Hand-over after the visit to the aluminium foundry group

They run cold chamber die casting machines on three shifts, and their own fitters repair them. Men still lift many shots out with tongs. They want a floor-mounted, six-axis robot arm with a gripper that takes the shot from the open die and sets it down. With the other foundries that have asked, we should plan for 400 a year.

What they need:
- 24 kg at the tool flange, tooling included, and 1,738 mm reach from the swivel axis to the wrist centre. The cells are laid out for this.
- The gripper supplied takes shots up to 4 kg by a 60 mm biscuit. Other plunger sizes will follow. The shot must stay held if air or power fails.
- Set-down anywhere round the arm, also straight behind it. Half a turn at full load and full reach in 1.5 s.
- With the gripper on, 150 degrees of turn each way about the tool axis.
- Repeatability of ±0.5 mm.
- Release agent mist everywhere and metal splash from the die: IP54.
- Existing floor plates: M16 anchors on a 335 mm square. They own tools for flange ISO 9409-1-63-4-M6.
- Supply: three-phase 200 V, 2.8 kVA, and air at 5 bar. The control cabinet stands apart and is a separate job.
- Under 330 kg, lifted in one piece.
- Worn gripping faces and any motor must be changed at the machine with hand tools, without parting the arm's joints.

They will buy if our works cost stays below about 15,000 euros for arm and gripper.

For whoever picks this up: we have our own turning, milling, gear cutting, sheet metal, welding, paint and assembly. Regular suppliers cover forgings, extrusions, castings in all metals, mouldings, sintered parts, rubber, springs and electronics.

The designer's answer:

**What full stretch asks of each joint**

The worst static case is the arm level with 24 kg at the flange. I allow 52 kg for the lower arm, 36 kg for the elbow, 19 kg for the forearm and 3 kg for the wrist. These masses are estimates.

- Shoulder: 9.81 × (24×1.69 + 52×0.37 + 36×0.80 + 19×1.26 + 3×1.6) = about 1,150 N m.
- Elbow, the same way: about 340 N m.
- Swivel: inertia of about 200 kg m², which has to turn half round in 1.5 s.

The links follow from the reach: 150 mm from swivel to shoulder, 780 mm to the elbow, then 795 mm along a forearm set off by 145 mm. 150 + 780 + √(795² + 145²) = 1,738 mm.

**A hollow swivel, so that cables can turn with it**

A motor on the swivel axis is the simplest drive, but it fills the middle and leaves the cables to wind round the outside, in the splash. I set the motor 90 mm behind the axis. It drives a hollow cycloidal reducer through a 20 to 70 spur pair, 128.6 to 1 in all. A fixed tube with an acetal liner of 40 mm bore takes the 37 mm cable bundle.

With 1,950 N m peak the arm gains 9.75 rad/s² and reaches 197 deg/s in 0.35 s. Half a turn takes 0.91 + 0.35 = about 1.3 s.

Ground gear flanks would cost more than this job needs. The gears are case-hardened and polished, with 0.2 mm of backlash. That gives 0.2 / 70 / 36.75 rad, or 0.14 mm at the tool face.

A fixed lug would stop the swivel short of a full circle. So a lug in the turret's skirt drags a loose dog along a track, against a urethane buffer. The stop comes at 182 degrees each way.

**One-sided arm, closed section**

A forked lower arm would need a second shoulder bearing and would shut the cables in. A one-sided arm leaves the outer face free for them, but the swivel twists it. At the waist it is about 135 by 68 mm with 7 mm faces. As a closed box it sees 1.95×10⁶ / (2 × 7,717 × 7) = 18 MPa at peak swivel torque. As an open channel of the same wall it would see about 480 MPa.

So it is a cored box in ductile iron. The core needs windows. Under the arm's cover they are two short ones with a wall left between them, opposite the lower cable slot. Stress there is higher, perhaps 130 MPa, and is still to be tested. Above the cover, two more windows lie opposite the upper slot; the stress in that section has yet to be calculated.

**Shoulder and elbow drives**

The shoulder has a 9.6 N m motor on the axis and a 141 to 1 reducer, rated 1,078 N m and 2,695 N m peak. Holding full stretch takes 1,150 / 141 = 8.2 N m from the motor. The 1,150 N m exceed the reducer's rated torque by 7%, and by 10% if the load's centre lies 160 mm ahead of the flange. That costs life, not strength: the load is 1,150 + 24 × 9.81 × 0.16 = 1,190 N m at most, and the reducer may take 2,695 N m at every start and stop. Its life falls with the 10/3 power of the torque, so under this load alone it would keep (1,078 / 1,190)^(10/3) = 72% of its rated life. The next size would add weight and cost, and need larger seats in the turret and the lower arm, so I keep this one.

The elbow's 412 N m reducer covers its 340 N m. With the load's centre 160 mm ahead of the flange it is 378 N m, which leaves only 8% on estimated masses, so the parts must be weighed before release. Its motor sits in the drum, stands 37 mm out of the 148 mm mouth and is changed through it.

The shoulder's stop is a 36 mm post of 42CrMo4, 60 mm deep in the turret. At peak torque it takes 2,695 / 0.16 = 16.8 kN.

**Wrist motors out on the forearm**

Motors behind the elbow would need concentric shafts through the roll axis, just where the cables want to pass. Two 1.6 kg motors in the wrist housing load the elbow by only 1.6 × 9.81 × (0.475 + 0.575) = 16.5 N m. They drive by belt, the tool axis also through a mitre pair. The roll axis has a hollow strain wave unit, and the wrist cables run through it.

The bend reducer is rated 63 N m and the twist reducer 33 N m. The motors could give 1.27 × 80 = 102 and 1.27 × 50 = 64 N m, so the reducers set the limit. A 24 kg load must have its centre within 260 mm of the wrist centre, which is 160 mm ahead of the flange on the tool axis, and never more than 140 mm off that axis.

**Holding a hot biscuit**

A 63 mm cylinder gives 1,559 N at 5 bar. It pushes a yoke whose two pairs of toggle links stand 16 degrees from dead centre. Each pad closes with 780 / tan 15.8° × 40 / 124 = 890 N. With a friction of only 0.2, two pads hold 356 N. A 4 kg shot swung round by the swivel at full speed pulls outward with about 95 N, and weighs 39 N.

The valve keeps its side when power fails, and a check valve on the cylinder keeps the jaws shut without air. The toothed pads suit one biscuit size. Two M5 screws hold each, so they are changed with the plunger.

**Materials and processes at 400 a year**

Die-casting tools for housings this large would not pay back at 400 a year, so they are sand cast. That asks for 1.5 degrees of draft on most faces, 3 mm of stock on machined ones and openings for the cores.

- Base and turret are grey iron, because their mass stands low.
- Elbow and wrist housings are A356. In iron they would weigh 2.7 times as much, where weight costs the most torque.
- Bend housing and gripper body are milled from 6061.
- Shafts, hub and flange are turned from C45.
- Fingers and links are laser cut from C45 plate, then faced and reamed.
- Brackets and boxes are laser-cut, folded steel.
- The cable hoods are moulded, as there are two on each arm.

Motors, reducers, bearings, belts, seals and pneumatics are bought.

**Splash and cables**

A welded guard of 1.5 mm stainless sheet covers the turret and its two motors. Five M6 screws release it.

The harness has a slack loop in the base, so its half turn each way is spread over more than a metre. Above that, a 24 mm trunk runs up inside the lower arm, with free loops at shoulder and elbow. The gripper's 14 mm conduit runs outside from the valve box, where it can be replaced alone. It slides through a guide on the forearm.

**Building and servicing**

The disc, swivel reducer and turret go on the base as one group. Motors 1 and 2, the guard and the lower arm follow. The elbow with its roll unit is built on a bench and hung on the arm. Then come the wrist, harness, covers, valve box and gripper.

Every motor comes out with its own screws after a guard or cover is off; the elbow's needs neither. Motors 1 to 3 close grease rooms, so grease must be caught and topped up. With the guard off, two M16 eyes on the shoulder take the sling.

**Check against the brief**

- Reach: met, 1,738 mm.
- 24 kg: met at full level stretch. The shoulder reducer carries 7 to 10% more than its rated torque there, but under half of its 2,695 N m peak. Its life is still to be worked out over a real cycle, with the starts and stops; if it is too short, the next size must go in. The motors can hold the load.
- Half turn: to be tested. It is 1.3 s by calculation, with estimated masses, if the drive can give 1,950 × 3.44 = 6.7 kW at the end of the acceleration.
- Set-down all round: met, 180 degrees each way.
- Shot held without air or power: to be tested. The valves trap the air, but how long the cylinder stays tight and how well the pads grip real biscuits must be tried.
- Turn with the gripper on: the conduit is laid out for 180 degrees; to be tested. It also cuts the roll axis to 90 and the bend axis to 100 degrees each way.
- ±0.5 mm: to be tested. The spur pair uses 0.14 mm.
- IP54: to be tested. The elbow drum's mouth is open, so the motor there relies on its own sealing, and its order must still name an IP class. The conduit is exposed to splash and needs a heat-proof sleeve, which isn't in the model yet.
- Floor plate and tool flange: met, with 18 mm holes on a 335 mm square, and four M6 on a 63 mm circle round a 40 mm recess. The flange carries its 6 mm dowel, so a tool that has its own pin needs ours pulled first.
- Supply: 200 V and 5 bar met. The 2.8 kVA is to be tested over a real cycle, since the motors add up to 8.2 kW.
- Mass: met, 290 kg estimated against 330 kg. Lifting in one piece: met, as each DIN 580 M16 eye bears 700 kg straight up. The model has only their threads, so the eyes must be supplied.
- Service with hand tools: missed for motors 2 and 3, met for the rest. Each motor carries its joint's brake, so before release the arm must get two bolt-on struts of adjustable length, with seats on the castings, that lock shoulder and elbow at whatever angle a dead motor leaves them, full stretch included, while motor 2 or 3 is out. The model has neither the struts nor their seats yet. Where the seats go has to be worked out: the shoulder turns through 260 degrees and the elbow through 246, and a strut on one pair of seats loses its lever where its line crosses the joint's axis, so each joint needs at least a second pair, clear of guard and harness. For motor 4 the forearm is first hung straight down, for motors 5 and 6 the tool, where nothing can drop.
- Cost: not costed. Parts and hours must be priced against the 15,000 euros before release. Sand patterns, unground gears, belt-driven wrist axes and folded sheet serve it.

design.py (build123d, millimetres) builds the pieces and their assembly, and ends with product, the parts list, where each made piece names the folder of its shop programs. Part 1 of 6:

FILE: design.py
"""Six-axis die casting extraction robot, 24 kg, 1738 mm reach, with splash guard, valve box and biscuit gripper."""

import math
from functools import cache
from typing import NamedTuple

from build123d import *


# ---------------------------------------------------------------- skeleton
SHOULDER_Y, SHOULDER_Z = 150, 505
LOWER_L = 780  # shoulder to elbow
OFFSET = 145  # elbow to roll axis
FORE_L = 795  # elbow to wrist centre
FLANGE_L = 100  # wrist centre to tool face
LEAN, DIP, BEND = 20.3, -48, 67.5  # waiting pose: lower arm from upright, forearm from level, wrist from straight

GROUND = Location()
LOWER = Pos(0, SHOULDER_Y, SHOULDER_Z) * Rot(LEAN, 0, 0)
UPPER = LOWER * Pos(0, 0, LOWER_L) * Rot(DIP - LEAN, 0, 0)
FORE = UPPER * Pos(0, 0, OFFSET)
WRIST = FORE * Pos(0, FORE_L, 0) * Rot(BEND, 0, 0)
HAND = WRIST * Pos(0, FLANGE_L, 0) * Rot(-90, 0, 0)

# ---------------------------------------------------------------- shop standards
STOCK = 3  # on cast faces that are machined
DRAFT = 1.5
LEAD = 0.5  # lead-in on bores and spigots
BREAK = 0.3  # on cut edges that a hand meets
TIGHT = 0.02  # on the diameter of pressed pins and bearing rings
GAP = 0.4  # between the turning parts of a bought unit
G_EIGHTH = 9.728  # pipe thread G1/8
PITCH = {3: 0.5, 4: 0.7, 5: 0.8, 6: 1, 8: 1.25, 10: 1.5, 12: 1.75, 16: 2, 20: 1.5, 25: 1.5, G_EIGHTH: 0.907}
CLEAR = {3: 3.4, 4: 4.5, 5: 5.5, 6: 6.6, 8: 9, 10: 11, 12: 13.5, 16: 17.5}
CAP_HEAD = {3: (5.5, 2.5), 4: (7, 3), 5: (8.5, 4), 6: (10, 5), 8: (13, 6), 10: (16, 8), 12: (18, 10), 16: (24, 14)}  # ISO 4762: head, key
BUTTON_HEAD = {4: (7.6, 2.2, 2.5), 5: (9.5, 2.75, 3), 6: (10.5, 3.3, 4)}  # ISO 7380: head, height, key
SEAT_ROOM = 1.5  # behind a reducer
CORNER_GAP = 0.5  # between the walls of a folded box
POINT, JIG_POINT = 140, 118  # drill points on the mill and in a jig
KEYWAY = {3: (1.8, 1.4), 5: (3, 2.3), 6: (3.5, 2.8)}  # DIN 6885, by the key's width: depth in the shaft, depth in the hub
MARK_D, MARK_DEPTH = 3, 3  # two drilled marks meet at the zero of each axis, and tell the encoder its turn


def on_x(x, y=0, z=0, way=1):
    return Plane((x, y, z), x_dir=(0, way, 0), z_dir=(way, 0, 0))


def on_y(y, x=0, z=0, way=1):
    return Plane((x, y, z), x_dir=(-way, 0, 0), z_dir=(0, way, 0))


def on_z(z, x=0, y=0, way=1):
    return Plane((x, y, z), x_dir=(1, 0, 0), z_dir=(0, 0, way))


def turned_over(plane):
    return Plane(plane.origin, plane.x_dir, -plane.z_dir)


def polar(r, angle):
    return r * math.cos(math.radians(angle)), r * math.sin(math.radians(angle))


def radial(r, angle, frame=Plane.XY, height=0):
    """The plane that touches a round body from outside."""
    out = frame.from_local_coords(polar(1, angle)) - frame.origin
    return Plane(frame.from_local_coords((*polar(r, angle), height)), frame.z_dir, out)


def ring(d, n, start=0):
    return [polar(d / 2, start + 360 * k / n) for k in range(n)]


def grid(a, b, x=0, y=0):
    return [(x + i * a / 2, y + j * b / 2) for i, j in ((1, 1), (-1, 1), (-1, -1), (1, -1))]


class Bolts(NamedTuple):
    """A set of screws. face is the tapped piece's face and looks at the heads; grip is what they clamp."""

    face: Plane
    spots: list
    m: int
    length: float
    grip: float
    through: float = 0  # wall, where the thread runs right through
    button: bool = False

    @property
    def thread(self):
        return self.through or math.ceil(self.length - self.grip + 1.5 * PITCH[self.m])

    @property
    def drilled(self):
        return self.through or self.thread + math.ceil(1.6 * PITCH[self.m])

    @property
    def heads(self):
        return self.face.offset(self.grip)

    def places(self, frame=GROUND):
        return [frame * self.heads.location * Pos(*spot) for spot in self.spots]


class Key(NamedTuple):
    """A DIN 6885 key on the +x side of a shaft along z."""

    shaft: float
    w: int
    length: float
    middle: float

    @property
    def floor(self):
        return Plane((self.shaft / 2 - KEYWAY[self.w][0], 0, self.middle), x_dir=(0, 0, 1), z_dir=(1, 0, 0))

    @property
    def top(self):
        return self.floor.origin.X + self.w

    @property
    def way(self):
        return self.shaft / 2 + KEYWAY[self.w][1]


# ---------------------------------------------------------------- catalogue units
HEXAGON_STANDOFF_M = 3  # thread, major diameter
HEXAGON_STANDOFF_L = 12  # length
HEXAGON_STANDOFF_AF = 5.5  # width across flats
HEXAGON_STANDOFF_DEPTH = 6  # thread depth from each end; half of L where it runs right through
SOLENOID_VALVE_D = G_EIGHTH
SOLENOID_VALVE_DE = G_EIGHTH  # thread of the exhausts, G1/8, major diameter
SOLENOID_VALVE_DEEP = 8  # thread depth
SOLENOID_VALVE_BODY = 60  # length of the metal body
SOLENOID_VALVE_TALL = 27  # the body, from port face to port face
SOLENOID_VALVE_W = 18  # thickness
SOLENOID_VALVE_OUTLETS = [-9.5, 9.5]  # outlets A and B along x
SOLENOID_VALVE_SUPPLY = 0  # supply P along x
SOLENOID_VALVE_EXHAUSTS = [-16, 16]  # exhausts R and S along x
SOLENOID_VALVE_PILOT = 12  # length of the pilot block by the coil
SOLENOID_VALVE_COVER = 12  # length of the block at the other end
SOLENOID_VALVE_COIL = 26  # coil, length and height
SOLENOID_VALVE_COILS = [1, -1]  # coils: 1 at +x, -1 at -x
SOLENOID_VALVE_HOLE = 3.3  # mounting hole
SOLENOID_VALVE_HX = 8  # mounting holes, each side of the middle
SOLENOID_VALVE_HY = -9.0  # mounting holes, from the spool's axis towards the outlets; negative towards the supply
STRAIN_WAVE_HOLLOW_OD = 115  # flange diameter
STRAIN_WAVE_HOLLOW_FT = 9  # flange thickness
STRAIN_WAVE_HOLLOW_PCD = 102  # flange bolt circle
STRAIN_WAVE_HOLLOW_N = 12  # flange screws
STRAIN_WAVE_HOLLOW_HOLE = 4.5  # flange screw holes
STRAIN_WAVE_HOLLOW_BODY = 90  # body diameter below and above the flange, ordered h7 on both sides
STRAIN_WAVE_HOLLOW_DEPTH = 27.5  # body below the seat
STRAIN_WAVE_HOLLOW_OUTZ = 21  # output face above the seat
STRAIN_WAVE_HOLLOW_L = 55.5  # length of the hollow shaft, which is the length over all
STRAIN_WAVE_HOLLOW_BORE = 29  # free bore for cables
STRAIN_WAVE_HOLLOW_SHAFT = 35  # shaft diameter at the output
STRAIN_WAVE_HOLLOW_OUTD = 76  # output face diameter
STRAIN_WAVE_HOLLOW_RECESS = 40  # recess in the output face, ordered H7
STRAIN_WAVE_HOLLOW_RECESS_DEPTH = 2
STRAIN_WAVE_HOLLOW_OPCD = 57  # output bolt circle
STRAIN_WAVE_HOLLOW_ON = 12  # output threads
STRAIN_WAVE_HOLLOW_OM = 4  # output thread
STRAIN_WAVE_HOLLOW_IND = 42  # input end diameter, h7
STRAIN_WAVE_HOLLOW_IPCD = 35.5  # input bolt circle
STRAIN_WAVE_HOLLOW_IM = 3  # input threads, six, for a pulley or rotor


# ---------------------------------------------------------------- bought drives
class Servo(NamedTuple):
    """AC servo motor: flange face on z = 0, shaft along +z, socket or flying leads toward +y."""

    frame: float
    corner: float
    length: float
    flange: float
    spigot: float
    circle: float
    m: int
    reach: float
    key: Key
    rotor: float
    brake: float
    encoder: float
    socket: float

    @property
    def shaft(self):
        return self.key.shaft

    @property
    def wet(self):
        """Its flange closes a grease room, and is screwed on from behind."""
        return self.m > 4


PULLEY_KEY, MITRE_KEY = Key(14, 5, 16, 12.5), Key(10, 3, 10, 20.5)
SHOULDER_SERVO = Servo(130, 166, 212, 12, 110, 145, 8, 55, Key(22, 6, 45, 30.5), 66, 46, 32, 23)
MAIN_SERVO = Servo(100, 130, 168, 10, 80, 100, 6, 45, Key(19, 6, 35, 25.5), 58, 34, 28, 17)  # IEC 60072 flange FF100
WRIST_SERVO = Servo(60, 78, 112, 8, 50, 70, 4, 22, PULLEY_KEY, 31, 28, 20, 0)  # its shaft is ordered short; it has flying leads
SOCKET_L = 8  # round and keyed: M23 and M17
TAILS, TAIL_SLEEVE = [(5, 16), (4, 8)], 3  # a wrist motor's power lead and encoder lead: diameter, and distance from its rear end


class Reducer(NamedTuple):
    """Reducer: the case's flange seats on z = 0, its body goes back into the housing, the output looks along +z."""

    flange_d: float
    flange_t: float
    body: float
    back: float
    out: float
    output_d: float
    hub: float
    case_ring: tuple  # circle, screws, thread, first angle
    output_ring: tuple


SWIVEL_GEAR = Reducer(250, 24, 200, 20, 55, 170, 64, (232, 16, 8, 11.25), (132, 12, 10, 15))
SHOULDER_GEAR = Reducer(244, 26, 200, 38, 56, 170, 40, (224, 12, 10, 15), (136, 12, 12, 15))
ELBOW_GEAR = Reducer(190, 24, 160, 31, 45, 130, 36, (176, 16, 8, 11.25), (100, 10, 10, 0))
BEND_GEAR = Reducer(100, 5, 84, 0, 32, 60, 24, (92, 10, 4, 18), (33, 8, 6, 22.5))
TWIST_GEAR = Reducer(84, 7, 62, 20, 18, 58, 20, (74, 8, 4, 22.5), (50, 8, 4, 22.5))
ROLL_GEAR = Reducer(STRAIN_WAVE_HOLLOW_OD, STRAIN_WAVE_HOLLOW_FT, STRAIN_WAVE_HOLLOW_BODY, STRAIN_WAVE_HOLLOW_DEPTH, STRAIN_WAVE_HOLLOW_OUTZ, STRAIN_WAVE_HOLLOW_OUTD, STRAIN_WAVE_HOLLOW_SHAFT,
                    (STRAIN_WAVE_HOLLOW_PCD, STRAIN_WAVE_HOLLOW_N, 4, 0), (STRAIN_WAVE_HOLLOW_OPCD, STRAIN_WAVE_HOLLOW_ON, STRAIN_WAVE_HOLLOW_OM, 0))
ROLL_BORE, ROLL_INPUT_D, ROLL_INPUT_Z = STRAIN_WAVE_HOLLOW_BORE, STRAIN_WAVE_HOLLOW_IND, ROLL_GEAR.out + 1 - STRAIN_WAVE_HOLLOW_L
CORD = 2  # O-rings
GROOVE, GROOVE_ROOM = 0.78 * CORD, 0.9  # depth of their grooves, and width beyond the cord


def spots(bolt_ring):
    return ring(bolt_ring[0], bolt_ring[1], bolt_ring[3])


BELT_PITCH, BELT_W, PULLEY_TEETH = 5, 9, 32
PULLEY_R = PULLEY_TEETH * BELT_PITCH / (2 * math.pi)
PULLEY_OD, PULLEY_FLANGE, GROOVE_W, GROOVE_DEPTH = 49.8, 55, 3.2, 2.2
PULLEY_HUB, PULLEY_BACK, PULLEY_SCREW_Z = 30, 3.5, 7
BELT_OUT = 16  # motor flange to the middle of the belt
ROLL_SPAN, BEND_SPAN, TWIST_SPAN = 95, 320, 220  # belts of 350, 800 and 600
PLATE_W, PLATE_T, PLATE_HOLES, PLATE_SLIDE = 76, 4, 64, 3
WINDOW_W, WINDOW_CORNER = 66, 82  # where a wrist motor passes a wall

# ---------------------------------------------------------------- each wrist motor's two plugs meet the harness on a bracket
PLUG_W, PLUG_H, PLUG_L, PLUG_PITCH, PLUG_Z = 14, 10, 22, 17.5, 10
SHROUD_L, SHROUD_WALL, SHROUD_BACK, SHROUD_BARB, LATCH_Z = 11, 1, 10, 0.5, 7
PLUG_BRACKET_T, PLUG_BRACKET_W, PLUG_BRACKET_L, PLUG_BRACKET_H = 1, 36, 14, 18
PLUG_BRACKET_PATH = [(PLUG_BRACKET_T / 2, PLUG_BRACKET_H), (PLUG_BRACKET_T / 2, PLUG_BRACKET_T / 2), (PLUG_BRACKET_L, PLUG_BRACKET_T / 2)]
PLUG_SEATS = [on_x(0, way * PLUG_PITCH / 2, PLUG_Z) for way in (1, -1)]  # power, encoder
PLUG_BRACKET_BOLTS = Bolts(on_z(0), [(8, way * PLUG_PITCH / 2) for way in (1, -1)], 4, 8, PLUG_BRACKET_T, button=True)

# ---------------------------------------------------------------- base
FOOT_W, FOOT_D, FOOT_T, ANCHOR_PITCH, ANCHOR_D = 375, 444, 22, 335, 18
BASE_H, BASE_R, BASE_WALL, RIB_R = 180, 186, 9, 14
BOX_W, BOX_BACK, BOX_H = 292, -316, 173  # connector box
PANEL_W, PANEL_H, PANEL_T, PANEL_Z = 280, 140, 4, 92
LID_Y, LID_L, LID_T = -276, 80, 3
DISC_D, DISC_T, DISC_CIRCLE, DISC_RECESS = 460, 20, 410, 3
DISC_TOP = BASE_H + DISC_T
DOWEL_D, DOWEL_DEPTH, DOWEL_ROOM, DOWEL_ANGLE = 8, 14, 15, 150
DISC_DOWELS = [polar(DISC_CIRCLE / 2 - 22, a) for a in (0, DOWEL_ANGLE)]
CARRIER_RING, TUBE_RING = 84, 56  # O-rings in the disc, which keep the grease of axis 1 in
DISC_BOLTS = Bolts(on_z(BASE_H), ring(DISC_CIRCLE, 12), 10, 25, 10)
PANEL_BOLTS = Bolts(on_y(BOX_BACK, 0, PANEL_Z, -1), grid(264, 124) + [(0, 62), (0, -62)], 5, 12, PANEL_T)
LID_BOLTS = Bolts(on_z(BOX_H, 0, LID_Y), grid(268, 44), 5, 12, LID_T)
PANEL = PANEL_BOLTS.face.location
MAIN_SOCKETS, MAIN_SOCKET_HOLE, MAIN_SOCKET_SCREWS = [(-99, 0), (-35, 0)], (35, 65), (32, 83)  # bulkhead housings of size 10B
MAIN_SOCKET_W = 57  # over levers and pegs
PANEL_PORTS = [(22, 26), (22, -26)]  # user connector, air inlet
SOCKET_BOLTS = Bolts(on_z(PANEL_T), [s for at in MAIN_SOCKETS for s in grid(*MAIN_SOCKET_SCREWS, *at)], 4, 10, 5, PANEL_T)
BOARD_W, BOARD_L, BOARD_T, BOARD_AT, STANDOFF_L = 70, 50, 1.6, (78, 22), HEXAGON_STANDOFF_L
BOARD_HOLES, BOARD_HOLE = grid(BOARD_W - 9, BOARD_L - 9), 3.2
BOARD_PACK, BOARD_OUT = 24, -26  # sockets of the pack and of the encoders' lead
BOARD = PANEL * on_z(-STANDOFF_L, *BOARD_AT, -1).location
BOARD_BOLTS = Bolts(on_z(0), BOARD_HOLES, 3, 8, BOARD_T)
STANDOFF_HOLES = [(BOARD_AT[0] + u, BOARD_AT[1] + v) for u, v in BOARD_HOLES]
BATTERY_BOLTS = Bolts(on_z(0, BOARD_AT[0], -30, -1), [(-33, 0), (33, 0)], 3, 8, 4, PANEL_T)
LUG_T, LUG_REACH, LUG_H = 1.7, 11, 13  # the earth wire's terminal
EARTH_BOLT = Bolts(on_z(PANEL_T, PANEL_PORTS[0][0], 0, -1), [(0, 0)], 6, 14, PANEL_T + LUG_T)

# ---------------------------------------------------------------- axis 1 and turret
SWIVEL_SEAT = on_z(DISC_TOP - DISC_RECESS + SWIVEL_GEAR.out, way=-1)
SWIVEL_Z = SWIVEL_SEAT.origin.Z
SKIRT_R, SKIRT_Z, SKIRT_TOP = 190, 204, 262
CASE_R, DECK_UNDER, DECK_Z, DECK_EDGE = 150, 314, 333, 10
LEDGE_Z = 276
TUBE_D, TUBE_BORE, TUBE_TOP, TUBE_FLANGE, TUBE_FLANGE_T = 50, 44, 340, 84, 6
TUBE_LINER_BORE, TUBE_LINER_COLLAR, TUBE_LINER_LIP, TUBE_LINER_FIT = 40, 48, 4, 20  # the harness turns in acetal, and meets no steel edge
TUBE_SEAL = (TUBE_D, 72, 8)
MODULE, WHEEL_TEETH, PINION_TEETH, BACKLASH = 2, 70, 20, 0.1  # off each gear's teeth, twice what hardening moves them; the flanks are polished after it, not ground
WHEEL_Z, WHEEL_W, WHEEL_WEB, WHEEL_RECESS, SLEEVE_FLANGE = 287, 18, 8, 100, 90
PINION_W, PINION_HUB, PINION_L = 21, 33, 42
SWIVEL_MOTOR = on_z(DECK_Z, 0, -MODULE * (WHEEL_TEETH + PINION_TEETH) / 2, -1)
PINION_Z = DECK_Z - MAIN_SERVO.reach - 2
SWIVEL_CASE_BOLTS = Bolts(SWIVEL_SEAT, spots(SWIVEL_GEAR.case_ring), 8, 40, SWIVEL_GEAR.flange_t)
SWIVEL_OUT_BOLTS = Bolts(SWIVEL_SEAT.offset(SWIVEL_GEAR.out), spots(SWIVEL_GEAR.output_ring), 10, 30, DISC_T - DISC_RECESS)
TUBE_BOLTS = Bolts(on_z(BASE_H, way=-1), ring(70, 4, 45), 5, 12, TUBE_FLANGE_T)
WHEEL_BOLTS = Bolts(on_z(WHEEL_Z), ring(78, 6), 5, 16, WHEEL_WEB, 10)
SWIVEL_MOTOR_BOLTS = Bolts(turned_over(SWIVEL_MOTOR), ring(MAIN_SERVO.circle, 4, 45), MAIN_SERVO.m, 20, MAIN_SERVO.flange)
SWIVEL_MARKS = on_z(DISC_TOP, *polar(SKIRT_R + 6, 15)), radial(SKIRT_R, 15, height=SKIRT_Z + 6)

# ---------------------------------------------------------------- stop of axis 1: a lug in the skirt drags a dog against a buffer, 2 degrees past each half turn
DOG_R, DOG_W, DOG_DEPTH, DOG_PLAY, DOG_AT = 170, 36, 12, 0.3, 90  # its track in the disc
DOG_HALF, DOG_H, HORN_HALF, HORN_R, HORN_H = 9, 15, 5, 176, 34  # the foot runs under the skirt's edge, which keeps it down
SKIRT_LUG_R, SKIRT_LUG_HALF = 156, 8
SKIRT_LUG_FLOOR, SKIRT_LUG_POCKET = 12, (38, 22)  # the lug is cored to a floor, which takes the dog's push, and two cheeks
DOG_TRAVEL = HORN_HALF + SKIRT_LUG_HALF + 2
TRACK_FLOOR = on_z(DISC_TOP - DOG_DEPTH)
BUFFER_D = DOG_W - 0.1
TRACK_HALF = DOG_TRAVEL + DOG_HALF + math.degrees(math.asin(BUFFER_D / 2 / DOG_R))

# ---------------------------------------------------------------- axis 2, under the guard
HUB_X, HUB_RECESS = 152, 4  # carrier faces of axes 2 and 3, and their pilots in the lower arm
SHOULDER_R, SHOULDER_X0 = 128, -12
SHOULDER_SEAT = on_x(HUB_X - SHOULDER_GEAR.out, SHOULDER_Y, SHOULDER_Z)
SHOULDER_MOTOR = on_x(28, SHOULDER_Y, SHOULDER_Z)
MOTOR_PAD_R, SHOULDER_WALL = 86, 21
SHOULDER_CASE_BOLTS = Bolts(SHOULDER_SEAT, spots(SHOULDER_GEAR.case_ring), 10, 40, SHOULDER_GEAR.flange_t)
SHOULDER_MOTOR_BOLTS = Bolts(turned_over(SHOULDER_MOTOR), ring(SHOULDER_SERVO.circle, 4, 45), 8, 22, SHOULDER_SERVO.flange)
STOP_R, STOP_ANGLE, STOP_D, STOP_DEPTH, STOP_L = 160, 245, 36, 60, 160  # a tough post, deep in the turret, that bends before a casting breaks
STOP_BUFFER, STOP_BUFFER_Z = (STOP_D, 52, 30), 129
STOP_MOUTH = SHOULDER_SEAT.shift_origin(SHOULDER_SEAT.from_local_coords(polar(STOP_R, STOP_ANGLE)))
STOP_SOCKET, STOP_FLOOR = (STOP_MOUTH, STOP_D + 0.02, STOP_DEPTH), STOP_MOUTH.offset(-STOP_DEPTH)
STOP_BOLT = Bolts(turned_over(STOP_FLOOR), [(0, 0)], 10, 60, 45)
STOP_SUNK = STOP_BOLT.heads.origin.X - SHOULDER_X0
SWIVEL_PLUGS = Bolts(on_z(DECK_Z), [(-100, -28), (80, -28)], 8, 10, 0, DECK_Z - DECK_UNDER)  # grease in and out
SHOULDER_PLUGS = Bolts(turned_over(SHOULDER_MOTOR), ring(150, 2, 90), 8, 10, 0, SHOULDER_WALL)
# With the guard off, the robot is slung from two DIN 580 M16 eyes on top of the shoulder, which come out once it stands.
# It hangs level with axis 1 at zero, the lower arm 20 degrees forward and the forearm straight down
LIFTING_THREADS = Bolts(on_z(640, 42, SHOULDER_Y), [(0, 40), (0, -40)], 16, 27, 0)
LIFTING_PAD_X, LIFTING_PAD_L = (-9, 64), 124

# ---------------------------------------------------------------- guard
GUARD_T, GUARD_X0, GUARD_X1 = 1.5, -195, 127
GUARD_PATH = [(-170, 290), (-170, 484), (8, 673), (195, 673), (298, 580), (298, 375)]
GUARD_STEP_Y, GUARD_SCREW_Z, GUARD_SPARE_HOLE = 65, 380, (-74, 315)
CHEEK_Y, CHEEK_Z = -15, DECK_Z + 12  # the far side ends short of the harness
BRACKET_T, BRACKET_W, BRACKET_L, BRACKET_H = 6, 30, 104, 60
BRACKET_PATH = [(BRACKET_T / 2, BRACKET_H), (BRACKET_T / 2, BRACKET_T / 2), (BRACKET_L, BRACKET_T / 2)]
BRACKETS = [Pos(x, GUARD_PATH[0][0] + GUARD_T / 2, DECK_Z) * Rot(0, 0, 90) for x in (-74, 74)] + [Pos(GUARD_X0 + GUARD_T, -66, DECK_Z)]
BRACKET_BOLTS = Bolts(on_z(0), [(72, 0), (92, 0)], 6, 14, BRACKET_T)
GUARD_BOLT = Bolts(on_x(0, 0, GUARD_SCREW_Z - DECK_Z, -1), [(0, 0)], 6, 8, GUARD_T, BRACKET_T, True)
GUARD_LUG_Y, GUARD_LUG_X, GUARD_LUG_W = GUARD_PATH[-1][0] - GUARD_T / 2, (-9, 40), 30  # on the turret, behind the front skirt
GUARD_LUG_BOLTS = Bolts(on_y(GUARD_LUG_Y, sum(GUARD_LUG_X) / 2, SHOULDER_Z), [(-13, 0), (13, 0)], 6, 8, GUARD_T, button=True)

# ---------------------------------------------------------------- the harness is clamped below and above axis 1; a slack loop in the base gives it over a metre to twist in
CLIP_W, CLIP_WALL, CLIP_LEGS, CLIP_REACH, CLIP_POST = 15, 2.8, 2.2, 8, 70
SHOULDER_LEAD, MAIN_LEAD, WRIST_LEAD, USER_LEAD, AIR_HOSE = 13, 11, 7, 6, 6
TRUNK_D = 24  # a sleeve round a main lead, three wrist leads, the user lead and the air hose, which pack into 22
BUNDLE_D = TRUNK_D + SHOULDER_LEAD  # the lead of axis 1 fills the gap beside them
HARNESS_BRACKET = Rot(0, 0, -30) * Pos(88, -92, BASE_H) * Rot(0, 180, 0)
HARNESS_LOOP = [((56, 118, 68), 142, -14), ((-92, 118, 40), 216, -2), ((-136, -46, 38), 302, 0), ((-84, -82, 42), 348, 8), ((-22, -72, 66), 34, 26), ((6, -26, 112), 88, 48)]  # place, heading, climb
BASE_CLIP_BOLT = GUARD_BOLT._replace(grip=CLIP_LEGS)
BASE_CLIP = HARNESS_BRACKET * Plane(GUARD_BOLT.face.origin, (0, 0, -1), GUARD_BOLT.face.z_dir).location
TRUNK_BRACKET, TRUNK_DIP = Pos(117, DECK_EDGE - 1, DECK_Z) * Rot(0, 0, -90), 40  # its clip aims the trunk down, under the lower arm's ears and past the shoulder's stop
TRUNK_CLIP = TRUNK_BRACKET * GUARD_BOLT.face.location * Rot(0, 0, TRUNK_DIP - 90)
TURRET_CLIP_BOLTS = Bolts(on_z(DECK_Z), [(-78, -16)], 6, 80, CLIP_POST + CLIP_LEGS)  # for the leads of axes 1 and 2
LEAD_POST = TURRET_CLIP_BOLTS.face.location * Pos(*TURRET_CLIP_BOLTS.spots[0])
TURRET_CLIPS = [TRUNK_CLIP, LEAD_POST * Pos(0, 0, CLIP_POST) * Rot(0, 0, -90)]

# ---------------------------------------------------------------- lower arm: origin on axis 2, z toward the elbow
ARM_IN, ARM_OUT, ARM_PARTING, ARM_W, ARM_WALL = 168, 236, 178, 134, 7
FOOT_R, HEAD_R, FLARE_R = 128, 86, 240
ARM_BROW = [(0, 500), (67.5, 520), (102, 650), (84, 800), (0, 800)]  # the front edge swells under the elbow
HEAD_SLOPE = [(690, ARM_OUT), (775, 204), (880, 198)]  # the outer face falls toward the head
EAR_R, EAR_ANGLE, EAR_X = 170, 39, (169, 192)  # two ears on the foot meet the shoulder's stop square on
FOOT_CUP_R, HEAD_CUP_R, CUP_X = 84, 62, 175
ARM_WINDOWS = [(0, 272, 40, 52), (-8, 468, 50, 60)]  # middle, width and length, under the cover; the wall between them carries the twist past the lower hood's slot
ARM_OVALS = [(-8, 582, 46, 56), (41, 580, 24, 48)]
COVER_X, COVER_H, COVER_WALL, COVER_FLOOR, COVER_NOTCH = 167, 18, 4, 6, 24
COVER_OUTLINE = [(-58, 205, 16), (60, 205, 16), (60, 512, 12), (-58, 548, 12)]
COVER_SLOTS, COVER_SLOT, COVER_HOLES, COVER_HOLE = [(8, 474), (9, 277)], (12, 38), [(-9, 442), (-11, 310)], 6
COVER_BOLTS = Bolts(on_x(COVER_X, way=-1), [(46, 243), (-47, 243), (-47, 482), (46, 516)], 6, 14, COVER_FLOOR, ARM_WALL + 1)
HOOD_L, HOOD_W, HOOD_H, HOOD_WALL, HOOD_FOOT, HOOD_PLATE = 130, 58, 60, 3, 3.5, (96, 86)
HOOD_SLOT = (36, 104)
HOOD_ROOT = HOOD_WALL / 2  # fillet between its walls and its foot
HOODS = [Plane((ARM_OUT, -16, z), x_dir=(0, 0, way), z_dir=(1, 0, 0)).location for z, way in ((345, -1), (622, 1))]
HOOD_BOLTS = Bolts(on_z(0), grid(76, 72), 5, 10, HOOD_FOOT, ARM_WALL)
SHOULDER_OUT_BOLTS = Bolts(on_x(HUB_X), spots(SHOULDER_GEAR.output_ring), 12, 40, CUP_X - HUB_X)
ELBOW_OUT_BOLTS = Bolts(on_x(HUB_X, 0, LOWER_L), spots(ELBOW_GEAR.output_ring), 10, 40, CUP_X - HUB_X)
ELBOW_STOP = on_x(166, 0, LOWER_L - 112, -1)  # a hardened pin in a urethane ring is the elbow's stop
ELBOW_PIN, ELBOW_PIN_DEPTH, ELBOW_BUFFER, ELBOW_STOP_BOSS = (16, 40), 23, (16, 44, 16), 36
ELBOW_BOSS_L = ELBOW_PIN_DEPTH + 10
ELBOW_PIN_HOLE = ELBOW_STOP, ELBOW_PIN[0] - TIGHT, ELBOW_PIN_DEPTH + 1
ARM_PADS, ARM_PAD_H, ARM_PAD_X = [(456, 68), (361, 92)], 2, (175, 220)  # on the back edge: the middle and the length of each
ARM_EYE = Bolts(on_y(1 - ARM_W / 2 - ARM_PAD_H, 204, 372, -1), [(0, 0)], 8, 13, 0, 13)  # the three M8 eyes lift single links, not the robot
HEAD_PLUG = Bolts(on_y(2 - HEAD_R, 190, LOWER_L - 13, -1), [(0, 0)], 8, 10, 0, 14)  # a screw guards the thread for the elbow's mastering gauge
TRUNK_Y = HOODS[0].position.Y
ARM_CLIP = on_x(ARM_OUT - ARM_WALL, TRUNK_Y + TRUNK_D / 2 + CLIP_REACH, 470, -1).location * Rot(0, 0, 180)  # holds the trunk clear of both slots
ARM_CLIP_BOLT = Bolts(on_z(0), [(0, 0)], 6, 8, CLIP_LEGS, ARM_WALL, True)
CROWN_Z = LOWER_L + HEAD_R - 0.5
ARM_MARKS = radial(FOOT_R + 1, STOP_ANGLE, on_x(0), 200), on_z(CROWN_Z, 184)

# ---------------------------------------------------------------- elbow housing: origin on axis 3, y along the forearm
DRUM_R, DRUM_X0, DRUM_X1, DRUM_WALL = 110, -75, 147, 8
MOUTH_R, MOUTH_Z = 74, 8
LUG_X, LUG_SECTOR = 164, (9, 97)  # the rim stands on here as the elbow's stop
STOP_RIB_R, STOP_RIB_W, STOP_RIB_OVER = 130, 23, 5.5  # a rib backs each of its ends
DRUM_THREADS = Bolts(on_x(DRUM_X0, way=-1), ring(188, 3, 0), 5, 8, 0, DRUM_WALL + 1)  # round the mouth, for a cover that isn't fitted
DRUM_MARK = on_x(LUG_X, 0, 102.5)
ELBOW_SEAT = on_x(HUB_X - ELBOW_GEAR.out)
ELBOW_MOTOR = on_x(56)
ELBOW_PAD_R = 68
ELBOW_WALL = ELBOW_SEAT.origin.X - ELBOW_GEAR.back - SEAT_ROOM - ELBOW_MOTOR.origin.X  # cast with stock on both faces, it feeds the reducer's ring
BARREL_R, BARREL_BORE, NOSE_R, NOSE_Y = 57, 94, 63, 210
COLLAR_R, COLLAR_Y = 60, 24  # the barrel's root
BARREL_FLOOR, BARREL_ROOF, ROOF_BOSS = 7, 42, 14  # the barrel is the closed grease room of axis 4; bosses in its roof take the valve box's threads
WEB_X, CHEEK_R = 54, 156
CHEEK_CONE = [(0, DRUM_X0), (DRUM_R - 9, DRUM_X0), (CHEEK_R, 1 - WEB_X), (CHEEK_R, 0), (0, 0)]
WEB = [(0, 0), (100, 2), (186, 110), (186, OFFSET), (0, OFFSET)]
REAR_Y, REAR_TOP, REAR_WALL, REAR_COVER_WALL, REAR_SUNK = -97, 286, 7, 4, 24
REAR_OUTLINE = [(-50, 70, 16), (0, 68.5), (50, 70, 16), (68, OFFSET, 90), (49, REAR_TOP + 3, 16), (0, REAR_TOP + 4.5), (-49, REAR_TOP + 3, 16), (-68, OFFSET, 90)]
REAR_BOLTS = Bolts(on_y(REAR_Y, way=-1), [(way * x, z) for x, z in ((57, 98), (64, 178), (53, 256)) for way in (1, -1)], 5, 20, 10)
REAR_RIB = 28, 17, 4  # inside the wall, behind each of their lugs, which it feeds in the mould
ROLL_SEAT_Y = -35
ROLL_SEAT = on_y(ROLL_SEAT_Y - ROLL_GEAR.flange_t, 0, OFFSET)
ROLL_MOTOR = Plane((0, -68, OFFSET + ROLL_SPAN), x_dir=(0, 0, -1), z_dir=(0, -1, 0))
ROLL_WINDOW, ROLL_WINDOW_R, ROLL_WINDOW_L = (64, 81), 8.5, 42  # the roll motor stands in the open, through this window
ROLL_GASKET_T, ROLL_GASKET_GAP = 0.5, 0.4  # seals its plate to the window's land and to its flange
NOSE_BEARING, NOSE_SEAL = (70, 100, 16), (68, 90, 10)
NOSE_BEARING_Y, CAP_L, CAP_BORE = 188, 16, 80
PAD_Z, CHANNEL_T = 206, 4  # under the valve box
ELBOW_CASE_BOLTS = Bolts(ELBOW_SEAT, spots(ELBOW_GEAR.case_ring), 8, 40, ELBOW_GEAR.flange_t)
ELBOW_MOTOR_BOLTS = Bolts(turned_over(ELBOW_MOTOR), ring(MAIN_SERVO.circle, 4, 45), MAIN_SERVO.m, 20, MAIN_SERVO.flange)
ROLL_CASE_BOLTS = Bolts(on_y(ROLL_SEAT_Y, 0, OFFSET, -1), spots(ROLL_GEAR.case_ring), 4, 16, ROLL_GEAR.flange_t)
CAP_BOLTS = Bolts(on_y(NOSE_Y, 0, OFFSET), ring(112, 6), 4, 20, 11)
PAD_BOLTS = Bolts(on_z(PAD_Z), [(0, 98), (0, 152)], 6, 14, CHANNEL_T)
TOP_EYE, TOP_RIB_X, TOP_RIB_W = Bolts(on_z(300, -32, -60), [(0, 0)], 8, 13, 0), (-43, 14), 25
DRUM_EYE = Bolts(Plane((92, *polar(107, 150)), z_dir=(0, *polar(1, 150))), [(0, 0)], 8, 13, 0)
DRUM_PAD_AT, DRUM_PAD_W, DRUM_PAD_H, DRUM_PAD_X = 208, 22, 3.5, 112  # round the grease inlet; it runs back to the mould's parting
GREASE_PLUGS = [Bolts(Plane((x, *polar(r, a)), z_dir=(0, *polar(1, a))), [(0, 0)], 8, 10, 0, wall) for x, r, a, wall in ((77, 110.5, DRUM_PAD_AT, 34), (22, 108.5, 236, 8), (136, 106.5, 267, 8.5))]
ELBOW_VENT = Bolts(on_x(ELBOW_MOTOR.origin.X, 0, 60, -1), [(0, 0)], 8, 10, 0, ELBOW_WALL)  # the grease's way out
BARREL_PLUGS = [Bolts(Plane((polar(r, a)[0], y, OFFSET + polar(r, a)[1]), z_dir=(polar(1, a)[0], 0, polar(1, a)[1])), [(0, 0)], 8, 10, 0, r - BARREL_BORE / 2 + 0.5) for y, r, a in ((62, BARREL_R - 1, 180), (180, NOSE_R - 1, 205))]
SPOT_FACE = (16, 22)  # for a seal bolt, for an eye bolt
TRUNK_PORT, PORT_D, GLAND_D, GLAND_H = on_x(WEB_X + 2, 114, 87), 40, 62, 24  # a split gland over a hole that the motors' plugs pass
GLAND_BOLTS = Bolts(TRUNK_PORT, ring(52, 4, 45), 4, 14, 6, DRUM_WALL + 3)
CAP_MARK = on_z(CAP_L, 0, 48)
ARCH_X, ARCH_BOSSES = 68, (32, 18)  # the user lead and the air hose leave by the far wall, ahead of the belt and too short to reach it
ARCH_PORT = Bolts(on_x(ARCH_X, -60, 132), [(0, 0)], 20, 8, 0, 13)
ARCH_CLIP_BOLT = Bolts(on_x(ARCH_X, -57, 250), [(0, 0)], 6, 12, CLIP_LEGS, button=True)
ARCH_BORE, ARCH_LANES = 15, (-3.5, 3.5)  # a rubber insert grips both in the conduit's elbow
WELL_X, WELL_Y, WELL_Z, WELL_WALL = 46, -22, 59, 7  # shuts the belt room off from the open drum
GROMMET = Plane((0, WELL_Y, 73.5), x_dir=(1, 0, 0), z_dir=(0, 1, 0))
GROMMET_W, GROMMET_H, GROMMET_T = 44, 16, 8
GROMMET_PRESS = 1.5  # a grommet's waist is this much over its cored hole
GROMMET_LEADS = [(-4, WRIST_LEAD), (-13, WRIST_LEAD), (5, USER_LEAD), (14, AIR_HOSE)]  # each lead's place and diameter

# ---------------------------------------------------------------- valve box
VALVE_BOX = Pos(9, 116, 274)
VALVE_BOX_W, VALVE_BOX_L, VALVE_BOX_H, VALVE_BOX_T, LIP_H = 130, 204, 116, 2, 22
CHANNEL_L, CHANNEL_X, DRIVER_HOLE = 96, (-24, 33, 33, -50), 12
CHANNEL_Y = sum(y for _, y in PAD_BOLTS.spots) / 2
ROLL_PLUGS = on_x(CHANNEL_X[1] + CHANNEL_T / 2, CHANNEL_Y, ROLL_MOTOR.origin.Z).location * Rot(0, 0, 180)
BOX_BOLTS = Bolts(on_z(0), grid(62, 60, -18), 4, 8, VALVE_BOX_T, CHANNEL_T, True)
LIP_BOLTS = [Bolts(on_y(way * VALVE_BOX_L / 2, 0, VALVE_BOX_H - 12, way), [(0, 0)], 4, 8, VALVE_BOX_T + CORNER_GAP, VALVE_BOX_T, True) for way in (1, -1)]
BOX_INLET, BOX_OUTLET = on_y(-VALVE_BOX_L / 2, -42, 26, -1), on_x(VALVE_BOX_W / 2, 0, 29)
VALVES = [Pos(-6, 0, VALVE_BOX_T + k * SOLENOID_VALVE_W) * Rot(0, 0, -90) for k in (0, 1)]  # a plugged spare under the gripper's valve
VALVE_OUTLETS = [on_y(SOLENOID_VALVE_TALL / 2, x, SOLENOID_VALVE_W / 2) for x in SOLENOID_VALVE_OUTLETS]
VALVE_SUPPLY, *VALVE_EXHAUSTS = [on_y(-SOLENOID_VALVE_TALL / 2, x, SOLENOID_VALVE_W / 2, -1) for x in (SOLENOID_VALVE_SUPPLY, *SOLENOID_VALVE_EXHAUSTS)]
AIR_TUBE, FITTING_H, FITTING_THREAD, FITTING_ARM = 4, 16.7, 6, 18
ELBOW_ARMS, TEE_ARMS, CHECK_ARMS = ((-1, 16),), ((1, 16), (-1, 16)), ((1, 12), (-1, 24))  # each mouth's side and height
ARCH_D, CONDUIT_D = 18, 14
LID_FOAM = 8, 3  # width and free thickness; the box's corner seams are filled with sealant
VALVE_BOLTS = Bolts(on_z(-VALVE_BOX_T), [(way * SOLENOID_VALVE_HX, SOLENOID_VALVE_HY) for way in (1, -1)], 3, 45, len(VALVES) * SOLENOID_VALVE_W + VALVE_BOX_T, CHANNEL_T)
CLINCH_HOLE, PORT_HOLE, LID_Z = 5.4, 20.4, VALVE_BOX_H + 2 * VALVE_BOX_T

# ---------------------------------------------------------------- forearm: origin on axis 4, level with the elbow
ROLL_HUB_D, ROLL_HUB_T, ROLL_HUB_BORE, ROLL_HUB_PILOT = 88, 12, 36, 4  # centres the shaft on the reducer, and brings its screws out to where a driver passes
ROLL_HUB_Y = ROLL_SEAT.origin.Y + ROLL_GEAR.out
SHAFT_Y0 = ROLL_HUB_Y + ROLL_HUB_T
SHAFT_D, SHAFT_BORE, SHAFT_WAIST, SHAFT_COLLAR, SHAFT_FLANGE_T, SHAFT_Y1 = NOSE_SEAL[0], 40, 48, 74, 7, 351  # the nose bearing slips over the tube
LINER_D, LINER_BORE, LINER_SEAT, LINER_Y0 = 27, 23, 42, -95
LINER_HEAD = SHAFT_Y0 + ROLL_HUB_PILOT + 1
LINER_Y1 = LINER_HEAD + 16
HOUSE_X, HOUSE_R, FORK_R, HOUSE_Y, HOUSE_WALL, HOUSE_SIDE = 62, 48, 55, 403, 6, 12
NECK_R, NECK_Y, NECK_WALL_Y, NECK_BORE, NECK_LAND = 41, 345, 367, 42, 67
FORK_X, FORK_Y, FORK_CORE, BRIDGE_HOLE = 45, 650, 66, 70  # inside
BRIDGE_GROOVE, BRIDGE_LIP, BRIDGE_PLUG_L = 8.5, 2.5, 13  # the plug's lip springs out behind the bridge's wall
BEND_MOTOR = Plane((-HOUSE_X, FORE_L - BEND_SPAN, 0), x_dir=(0, 1, 0), z_dir=(-1, 0, 0))
TWIST_MOTOR = on_x(HOUSE_X, FORE_L - TWIST_SPAN)
BEND_SEAT = on_x(-HOUSE_X, FORE_L)
FORK_BEARING, FORK_SEAL = (60, 78, 10), (60, 72, 7)  # the outer ring is pressed in and clamped, the inner one floats on the cartridge
FORK_BEARING_X, FORK_BOSS_X, FORK_BOSS_D, FORK_TIGHT = 50, 41, 82, 0.03
RETAINER_D, RETAINER_BORE, RETAINER_T, RETAINER_GAP = 100, 74, 4, 0.2  # its spigot bears on the outer ring before its flange seats
RETAINER_BOLTS = Bolts(on_x(HOUSE_X, FORE_L), ring(91, 6, 30), 4, 12, RETAINER_T + RETAINER_GAP)
WRIST_PLUGS = [on_x(HOUSE_X, 426, way * (PLUG_BRACKET_W + 1) / 2).location for way in (1, -1)]  # of axes 5 and 6, right under the side cover
LEAD_SLOT, LEAD_SLOT_Y, TAIL_ROOM = (30, 56, 10), 394, 12  # the harness comes to them through this slot, the motors' leads through a longer window
NECK_GROMMET_L, NECK_LEADS = 14, (4.5, -4.5)  # it grips the wrist leads, so that they twist in the shaft and not at their plugs
SHAFT_MARK, FORK_MARK = on_z(SHAFT_D / 2, 0, 234), on_z(FORK_R + 1, 52, FORE_L)
SIDE_H, SIDE_WALL, SIDE_FACE_R, SIDE_SEAT, SIDE_BOSS, SIDE_BOSS_H, GASKET_T, GASKET_GAP = 26, 3.5, 35, 8, 11.5, 14, 1, 0.8
SIDE_SPOTS = [(y - FORE_L, way * z) for y, z in ((412, 43), (525, 45), (636, 47), (735, 49)) for way in (1, -1)] + [(360 - FORE_L, 0)]
SIDE_EAR_R, SIDE_EAR_ROOT, SIDE_EAR_ANGLES = 59, 44, (50, -50)  # two screws in ears, clear of the reducer's flange, squeeze the gasket round the fork's nose
SIDE_EAR_SPOTS = [polar(SIDE_EAR_R, angle) for angle in SIDE_EAR_ANGLES]
SIDES = [Plane((way * (HOUSE_X + GASKET_GAP), FORE_L, 0), x_dir=(0, 1, 0), z_dir=(way, 0, 0)).location for way in (-1, 1)]
SIDE_BOLTS = Bolts(on_z(-GASKET_GAP), SIDE_SPOTS + SIDE_EAR_SPOTS, 4, 16, SIDE_SEAT + GASKET_GAP)
ROLL_OUT_BOLTS = Bolts(on_y(ROLL_HUB_Y), spots(ROLL_GEAR.output_ring), 4, 12, 7)
SHAFT_BOLTS = Bolts(on_y(SHAFT_Y0), ring(80, 12, 15), 4, 16, SHAFT_FLANGE_T, ROLL_HUB_T)
ROLL_PULLEY_BOLTS = Bolts(on_z(0), ring(STRAIN_WAVE_HOLLOW_IPCD, 6), STRAIN_WAVE_HOLLOW_IM, 16, 12)
NECK_BOLTS = Bolts(on_y(SHAFT_Y1), ring(55, 10), 6, 25, NECK_WALL_Y - SHAFT_Y1)
PLATE_BOLTS = Bolts(on_z(0), grid(PLATE_HOLES, PLATE_HOLES), 4, 12, PLATE_T)
WRIST_MOTOR_BOLTS = Bolts(on_z(0), ring(WRIST_SERVO.circle, 4, 45), 4, 10, PLATE_T, WRIST_SERVO.flange, True)
ROLL_PLATE_BOLTS, ROLL_MOTOR_BOLTS = (bolts._replace(grip=PLATE_T + ROLL_GASKET_GAP) for bolts in (PLATE_BOLTS, WRIST_MOTOR_BOLTS))
BEND_CASE_BOLTS = Bolts(turned_over(BEND_SEAT), spots(BEND_GEAR.case_ring), 4, 12, BEND_GEAR.flange_t)
GUIDE_D, GUIDE_THREAD, GUIDE_STEM, GUIDE_KNEE, GUIDE_TURN, GUIDE_R, GUIDE_HOOP = 8, 16, 90, 16, 60, 24, 320  # the eye's gap is narrower than the conduit
GUIDE_BOLT = Bolts(on_z(HOUSE_R, -20, HOUSE_Y), [(0, 0)], GUIDE_D, 8, 0)

# ---------------------------------------------------------------- wrist: origin at its centre, y toward the tool
KNUCKLE_R, KNUCKLE_X0, KNUCKLE_X1, CROSS_BORE = 40, -33, 38, 44
BEND_OUT_X, KNUCKLE_WALL = BEND_GEAR.out - HOUSE_X, 7
SNOUT_D, SNOUT_Y, BEVEL_ROOM = 86, 44, 38
TWIST_SEAT, TWIST_SEAT_DEPTH, CROSS_DEPTH = on_y(66), TWIST_GEAR.back + 0.5, KNUCKLE_X1 - BEND_OUT_X - KNUCKLE_WALL
BEND_OUT_BOLTS = Bolts(on_x(BEND_OUT_X), spots(BEND_GEAR.output_ring), BEND_GEAR.output_ring[2], 16, KNUCKLE_WALL)  # the face is bedded in liquid sealant
BEND_PIN, BEND_PIN_AT, BEND_PIN_DEPTH = 5, (-25.5, 0), 6
MITRE_PLUGS = [Bolts(on_z(way * KNUCKLE_R, 0, 30, way), [(0, 0)], 8, 10, 0, KNUCKLE_R - BEVEL_ROOM / 2 + 0.5) for way in (1, -1)]  # grease in and out
CARTRIDGE_X0, CARTRIDGE_BORE, CARTRIDGE_RING, CARTRIDGE_GROOVE = 28, 22, 41, (32, 34.6)
CARTRIDGE_BOLTS = Bolts(on_x(KNUCKLE_X1), ring(52, 6, 30), 4, 35, HOUSE_X - KNUCKLE_X1)
CROSS_BEARING, CROSS_SEAL, CROSS_SEAL_X = (15, 28, 7), (17, 26, 6), 43
CROSS_X0, CROSS_X1, BEVEL_BORE = 12, 84, MITRE_KEY.shaft
CROSS_KEYS = MITRE_KEY, PULLEY_KEY._replace(middle=HOUSE_X + PULLEY_KEY.middle)
BEVEL_MODULE, BEVEL_TEETH, BEVEL_BACK, BEVEL_HUB, BEVEL_SCREW = 1.5, 20, 27, 22, 22.5
KNUCKLE_MARKS = on_z(KNUCKLE_R, 32), on_z(SNOUT_D / 2, 0, 60)
TWIST_CASE_BOLTS = Bolts(TWIST_SEAT, spots(TWIST_GEAR.case_ring), 4, 16, TWIST_GEAR.flange_t)

TOOL_D, TOOL_RECESS, TOOL_CIRCLE, TOOL_PIN, TOOL_DEPTH = 80, 40, 63, 6, 6  # ISO 9409-1-63-4-M6
TOOL_T = FLANGE_L - TWIST_SEAT.origin.Y - TWIST_GEAR.out
TOOL_PIN_AT, TOOL_PIN_DEPTH, TOOL_COUNTERBORE, TOOL_PILOT = (TOOL_CIRCLE / 2, 0), 7, 7.5, 2
TOOL_MARK = on_y(-TOOL_D / 2, 0, -9, -1)
TOOL_BOLTS = Bolts(on_z(-TOOL_T), spots(TWIST_GEAR.output_ring), 4, 12, 5)

# ---------------------------------------------------------------- gripper: origin on the tool face, x toward the jaws
GRIP_X0, GRIP_X1, GRIP_W, GRIP_H, GRIP_MID = -46, 60, 104, 80, 40
FINGER_T, LINK_T, SLOT_W, SLOT_X, SLOT_R = 15, 5, 25.6, -32, 8.5  # fingers, yoke and links are faced on both sides
YOKE_X, YOKE_W, YOKE_PIN, TAIL_PIN, PIVOT = (-12.5, 7.5), 42, (-1.5, 12.5), (6, 39), (46, 39)  # shut on the biscuit, the toggle stands 16 degrees from dead centre: 890 N a pad
LINK_L = math.dist(YOKE_PIN, TAIL_PIN)
LINK_W, LINK_PIN, PIVOT_PIN, RUNNING = 16, 8, 10, 0.04
LINK_BUSH, PIVOT_BUSH = (LINK_PIN, 10, 12), (PIVOT_PIN, 12, FINGER_T)  # they run dry
# The yoke's fork slides on a bronze block and the rod in a bush of the body, so that unequal pad forces don't reach the cylinder
SLIDE_AT, SLIDE_W, SLIDE_L, SLIDE_H, SLIDE_PLAY = (PIVOT[0], 0), 17, 24, SLOT_W - 0.4, 0.06
PRONG_X, PRONG_W = (19, 56), 8
FINGER_OUTLINE = [(-4, 30, 8), (36, 30), (46, 26, 10), (70, 34, 30), (110, 58, 40), (146, 48, 6), (190, 48), (190, 60, 4), (150, 62, 40), (108, 74, 55), (62, 52, 40), (-4, 48, 8)]
PAD_X, PAD_Y, PAD_L, PAD_W, PAD_T = 170, 48, 36, 50, 27  # for shots to 4 kg; the pads stand parallel on a 60 mm biscuit, and are changed with the plunger
VEE_W, VEE_STEPS, TOOTH_W, TOOTH_H = 44, 4, 4, 3  # the vee is cut in steps, whose edges bite
PAD_SLOTS, PAD_SLOT_W, PAD_SLOT_DEPTH = (-10, 0, 10), 4, 9  # across the teeth
CYLINDER_W, CYLINDER_L, CYLINDER_BORE, ROD_D, STROKE = 77, 51, 63, 20, 15  # compact cylinder of the CQ2 pattern
ROD_BUSH, ROD_BUSH_SUNK = (ROD_D, 23, 10), 3
PISTON_Z, PISTON_T, PORT_H, STROKE_LEFT = 12, 14, 7, 4  # what is left of the stroke when the pads meet the biscuit
CYLINDER_PORTS = [on_x(CYLINDER_W / 2 + PORT_H, 0, z) for z in (PISTON_Z, PISTON_Z + PISTON_T + STROKE)]  # opens, shuts
GRIP_BOLTS = Bolts(on_z(0), ring(TOOL_CIRCLE, 4, 45), 6, 20, 12)  # clear of rod and links, so that the gripper comes off whole
STAY_T, STAY_W, STAY_EYE = 4, 16, (-57, -104)  # carries the conduit's clip
STAY_BOLTS = Bolts(on_z(GRIP_H), [(-38, -44), (-18, -44)], 5, 12, STAY_T)
STAY_CLIP_BOLT = Bolts(on_z(GRIP_H, *STAY_EYE, -1), [(0, 0)], 6, 8, CLIP_LEGS, STAY_T, True)
CYLINDER_BOLTS = Bolts(on_x(GRIP_X0, 0, GRIP_MID, -1), grid(60, 60), 8, 65, CYLINDER_L)
YOKE_BOLT = Bolts(on_x(YOKE_X[0], 0, GRIP_MID), [(0, 0)], 10, 30, YOKE_X[1] - YOKE_X[0])
PIVOT_LOCKS = [Bolts(on_y(way * GRIP_W / 2, PIVOT[0], GRIP_H - 14, way), [(0, 0)], 4, 8, 0, 9) for way in (1, -1)]  # set screws on the pivot pins
JAW_BOLTS = Bolts(on_y(PAD_Y, PAD_X), [(-9, 0), (9, 0)], 5, 16, 9)
JAW_SUNK = 5
JAWS = [Pos(0, 0, GRIP_MID) * Rot(turn, 0, 0) for turn in (0, 180)]
LINK = Pos(*YOKE_PIN) * Rot(0, 0, math.degrees(math.atan2(TAIL_PIN[1] - YOKE_PIN[1], TAIL_PIN[0] - YOKE_PIN[0])))


# ================================================================ features
def corners(points):
    """Each corner (x, y) or (x, y, radius) as its arc's start, middle and end; a sharp corner as its point."""
    out = []
    for before, at, after in zip([points[-1], *points], points, [*points[1:], points[0]]):
        p = Vector(*at[:2])
        if len(at) < 3:
            out.append([p])
            continue
        a, b = (Vector(*before[:2]) - p).normalized(), (Vector(*after[:2]) - p).normalized()
        half = math.radians(a.get_angle(b)) / 2
        leg = at[2] / math.tan(half)
        out.append([p + a * leg, p + (a + b).normalized() * (at[2] / math.sin(half) - at[2]), p + b * leg])
    return out


def outline(points):
    """A face in the XY plane from its corners."""
    if sum(p[0] * q[1] - q[0] * p[1] for p, q in zip(points, [*points[1:], points[0]])) < 0:
        points = points[::-1]
    bends, edges = corners(points), []
    for bend, following in zip(bends, [*bends[1:], bends[0]]):
        if len(bend) == 3:
            edges.append(Edge.make_three_point_arc(*bend))
        if (following[0] - bend[-1]).length > 1e-6:
            edges.append(Edge.make_line(bend[-1], following[0]))
    return Face(Wire(edges))


def oblong(w, h, r=0, x=0, y=0):
    return outline([(*p, r) if r else p for p in grid(w, h, x, y)])


def disc(d, x=0, y=0):
    return Pos(x, y) * Face(Wire.make_circle(d / 2))


def inset(face, by):
    return Face(face.outer_wire().offset_2d(-by))


def stadium(r0, r1, length):
    """Two round ends and their tangents; the second end lies at the origin, the first length behind it."""
    lean = math.degrees(math.asin((r1 - r0) / length))
    a, b = Vector(-length, 0) + Vector(*polar(r0, 90 + lean)), Vector(*polar(r1, 90 + lean))
    c, d = Vector(b.X, -b.Y), Vector(a.X, -a.Y)
    return Face(Wire([Edge.make_three_point_arc(a, (-length - r0, 0), d), Edge.make_line(d, c), Edge.make_three_point_arc(c, (r1, 0), b), Edge.make_line(b, a)]))


def sector(r0, r1, half, round_ends=False):
    """Part of a ring, half degrees to each side of +x."""
    edges = [Edge.make_three_point_arc(*[polar(r, angle) for angle in (-half, 0, half)]) for r in (r0, r1)]
    for way in (1, -1):
        a, b = (Vector(*polar(r, way * half)) for r in (r0, r1))
        edges.append(Edge.make_three_point_arc(a, (a + b) / 2 + Vector(*polar((r1 - r0) / 2, way * (half + 90))), b) if round_ends else Edge.make_line(a, b))
    return Face(Wire([edges[k] for k in (1, 2, 0, 3)]))


def square_in_circle(w, d, r=0):
    """A square whose corners are cut back to a circle."""
    cut = d / math.sqrt(2) - w / 2
    return outline([(i * x, j * y, r) if r else (i * x, j * y) for i, j in grid(2, 2) for x, y in (((w / 2, cut), (cut, w / 2)) if i * j > 0 else ((cut, w / 2), (w / 2, cut)))])


def prism(face, plane, start, end, mode=Mode.ADD, taper=0):
    """Extrudes a face on a plane from one height to another."""
    if not taper:
        return extrude(plane.offset(start) * face, abs(end - start), dir=plane.z_dir * math.copysign(1, end - start), mode=mode)
    body = Solid.extrude_taper(face, (0, 0, abs(end - start)), taper)
    return add(plane.offset(start) * (body if end > start else body.mirror(Plane.XY)), mode=mode)
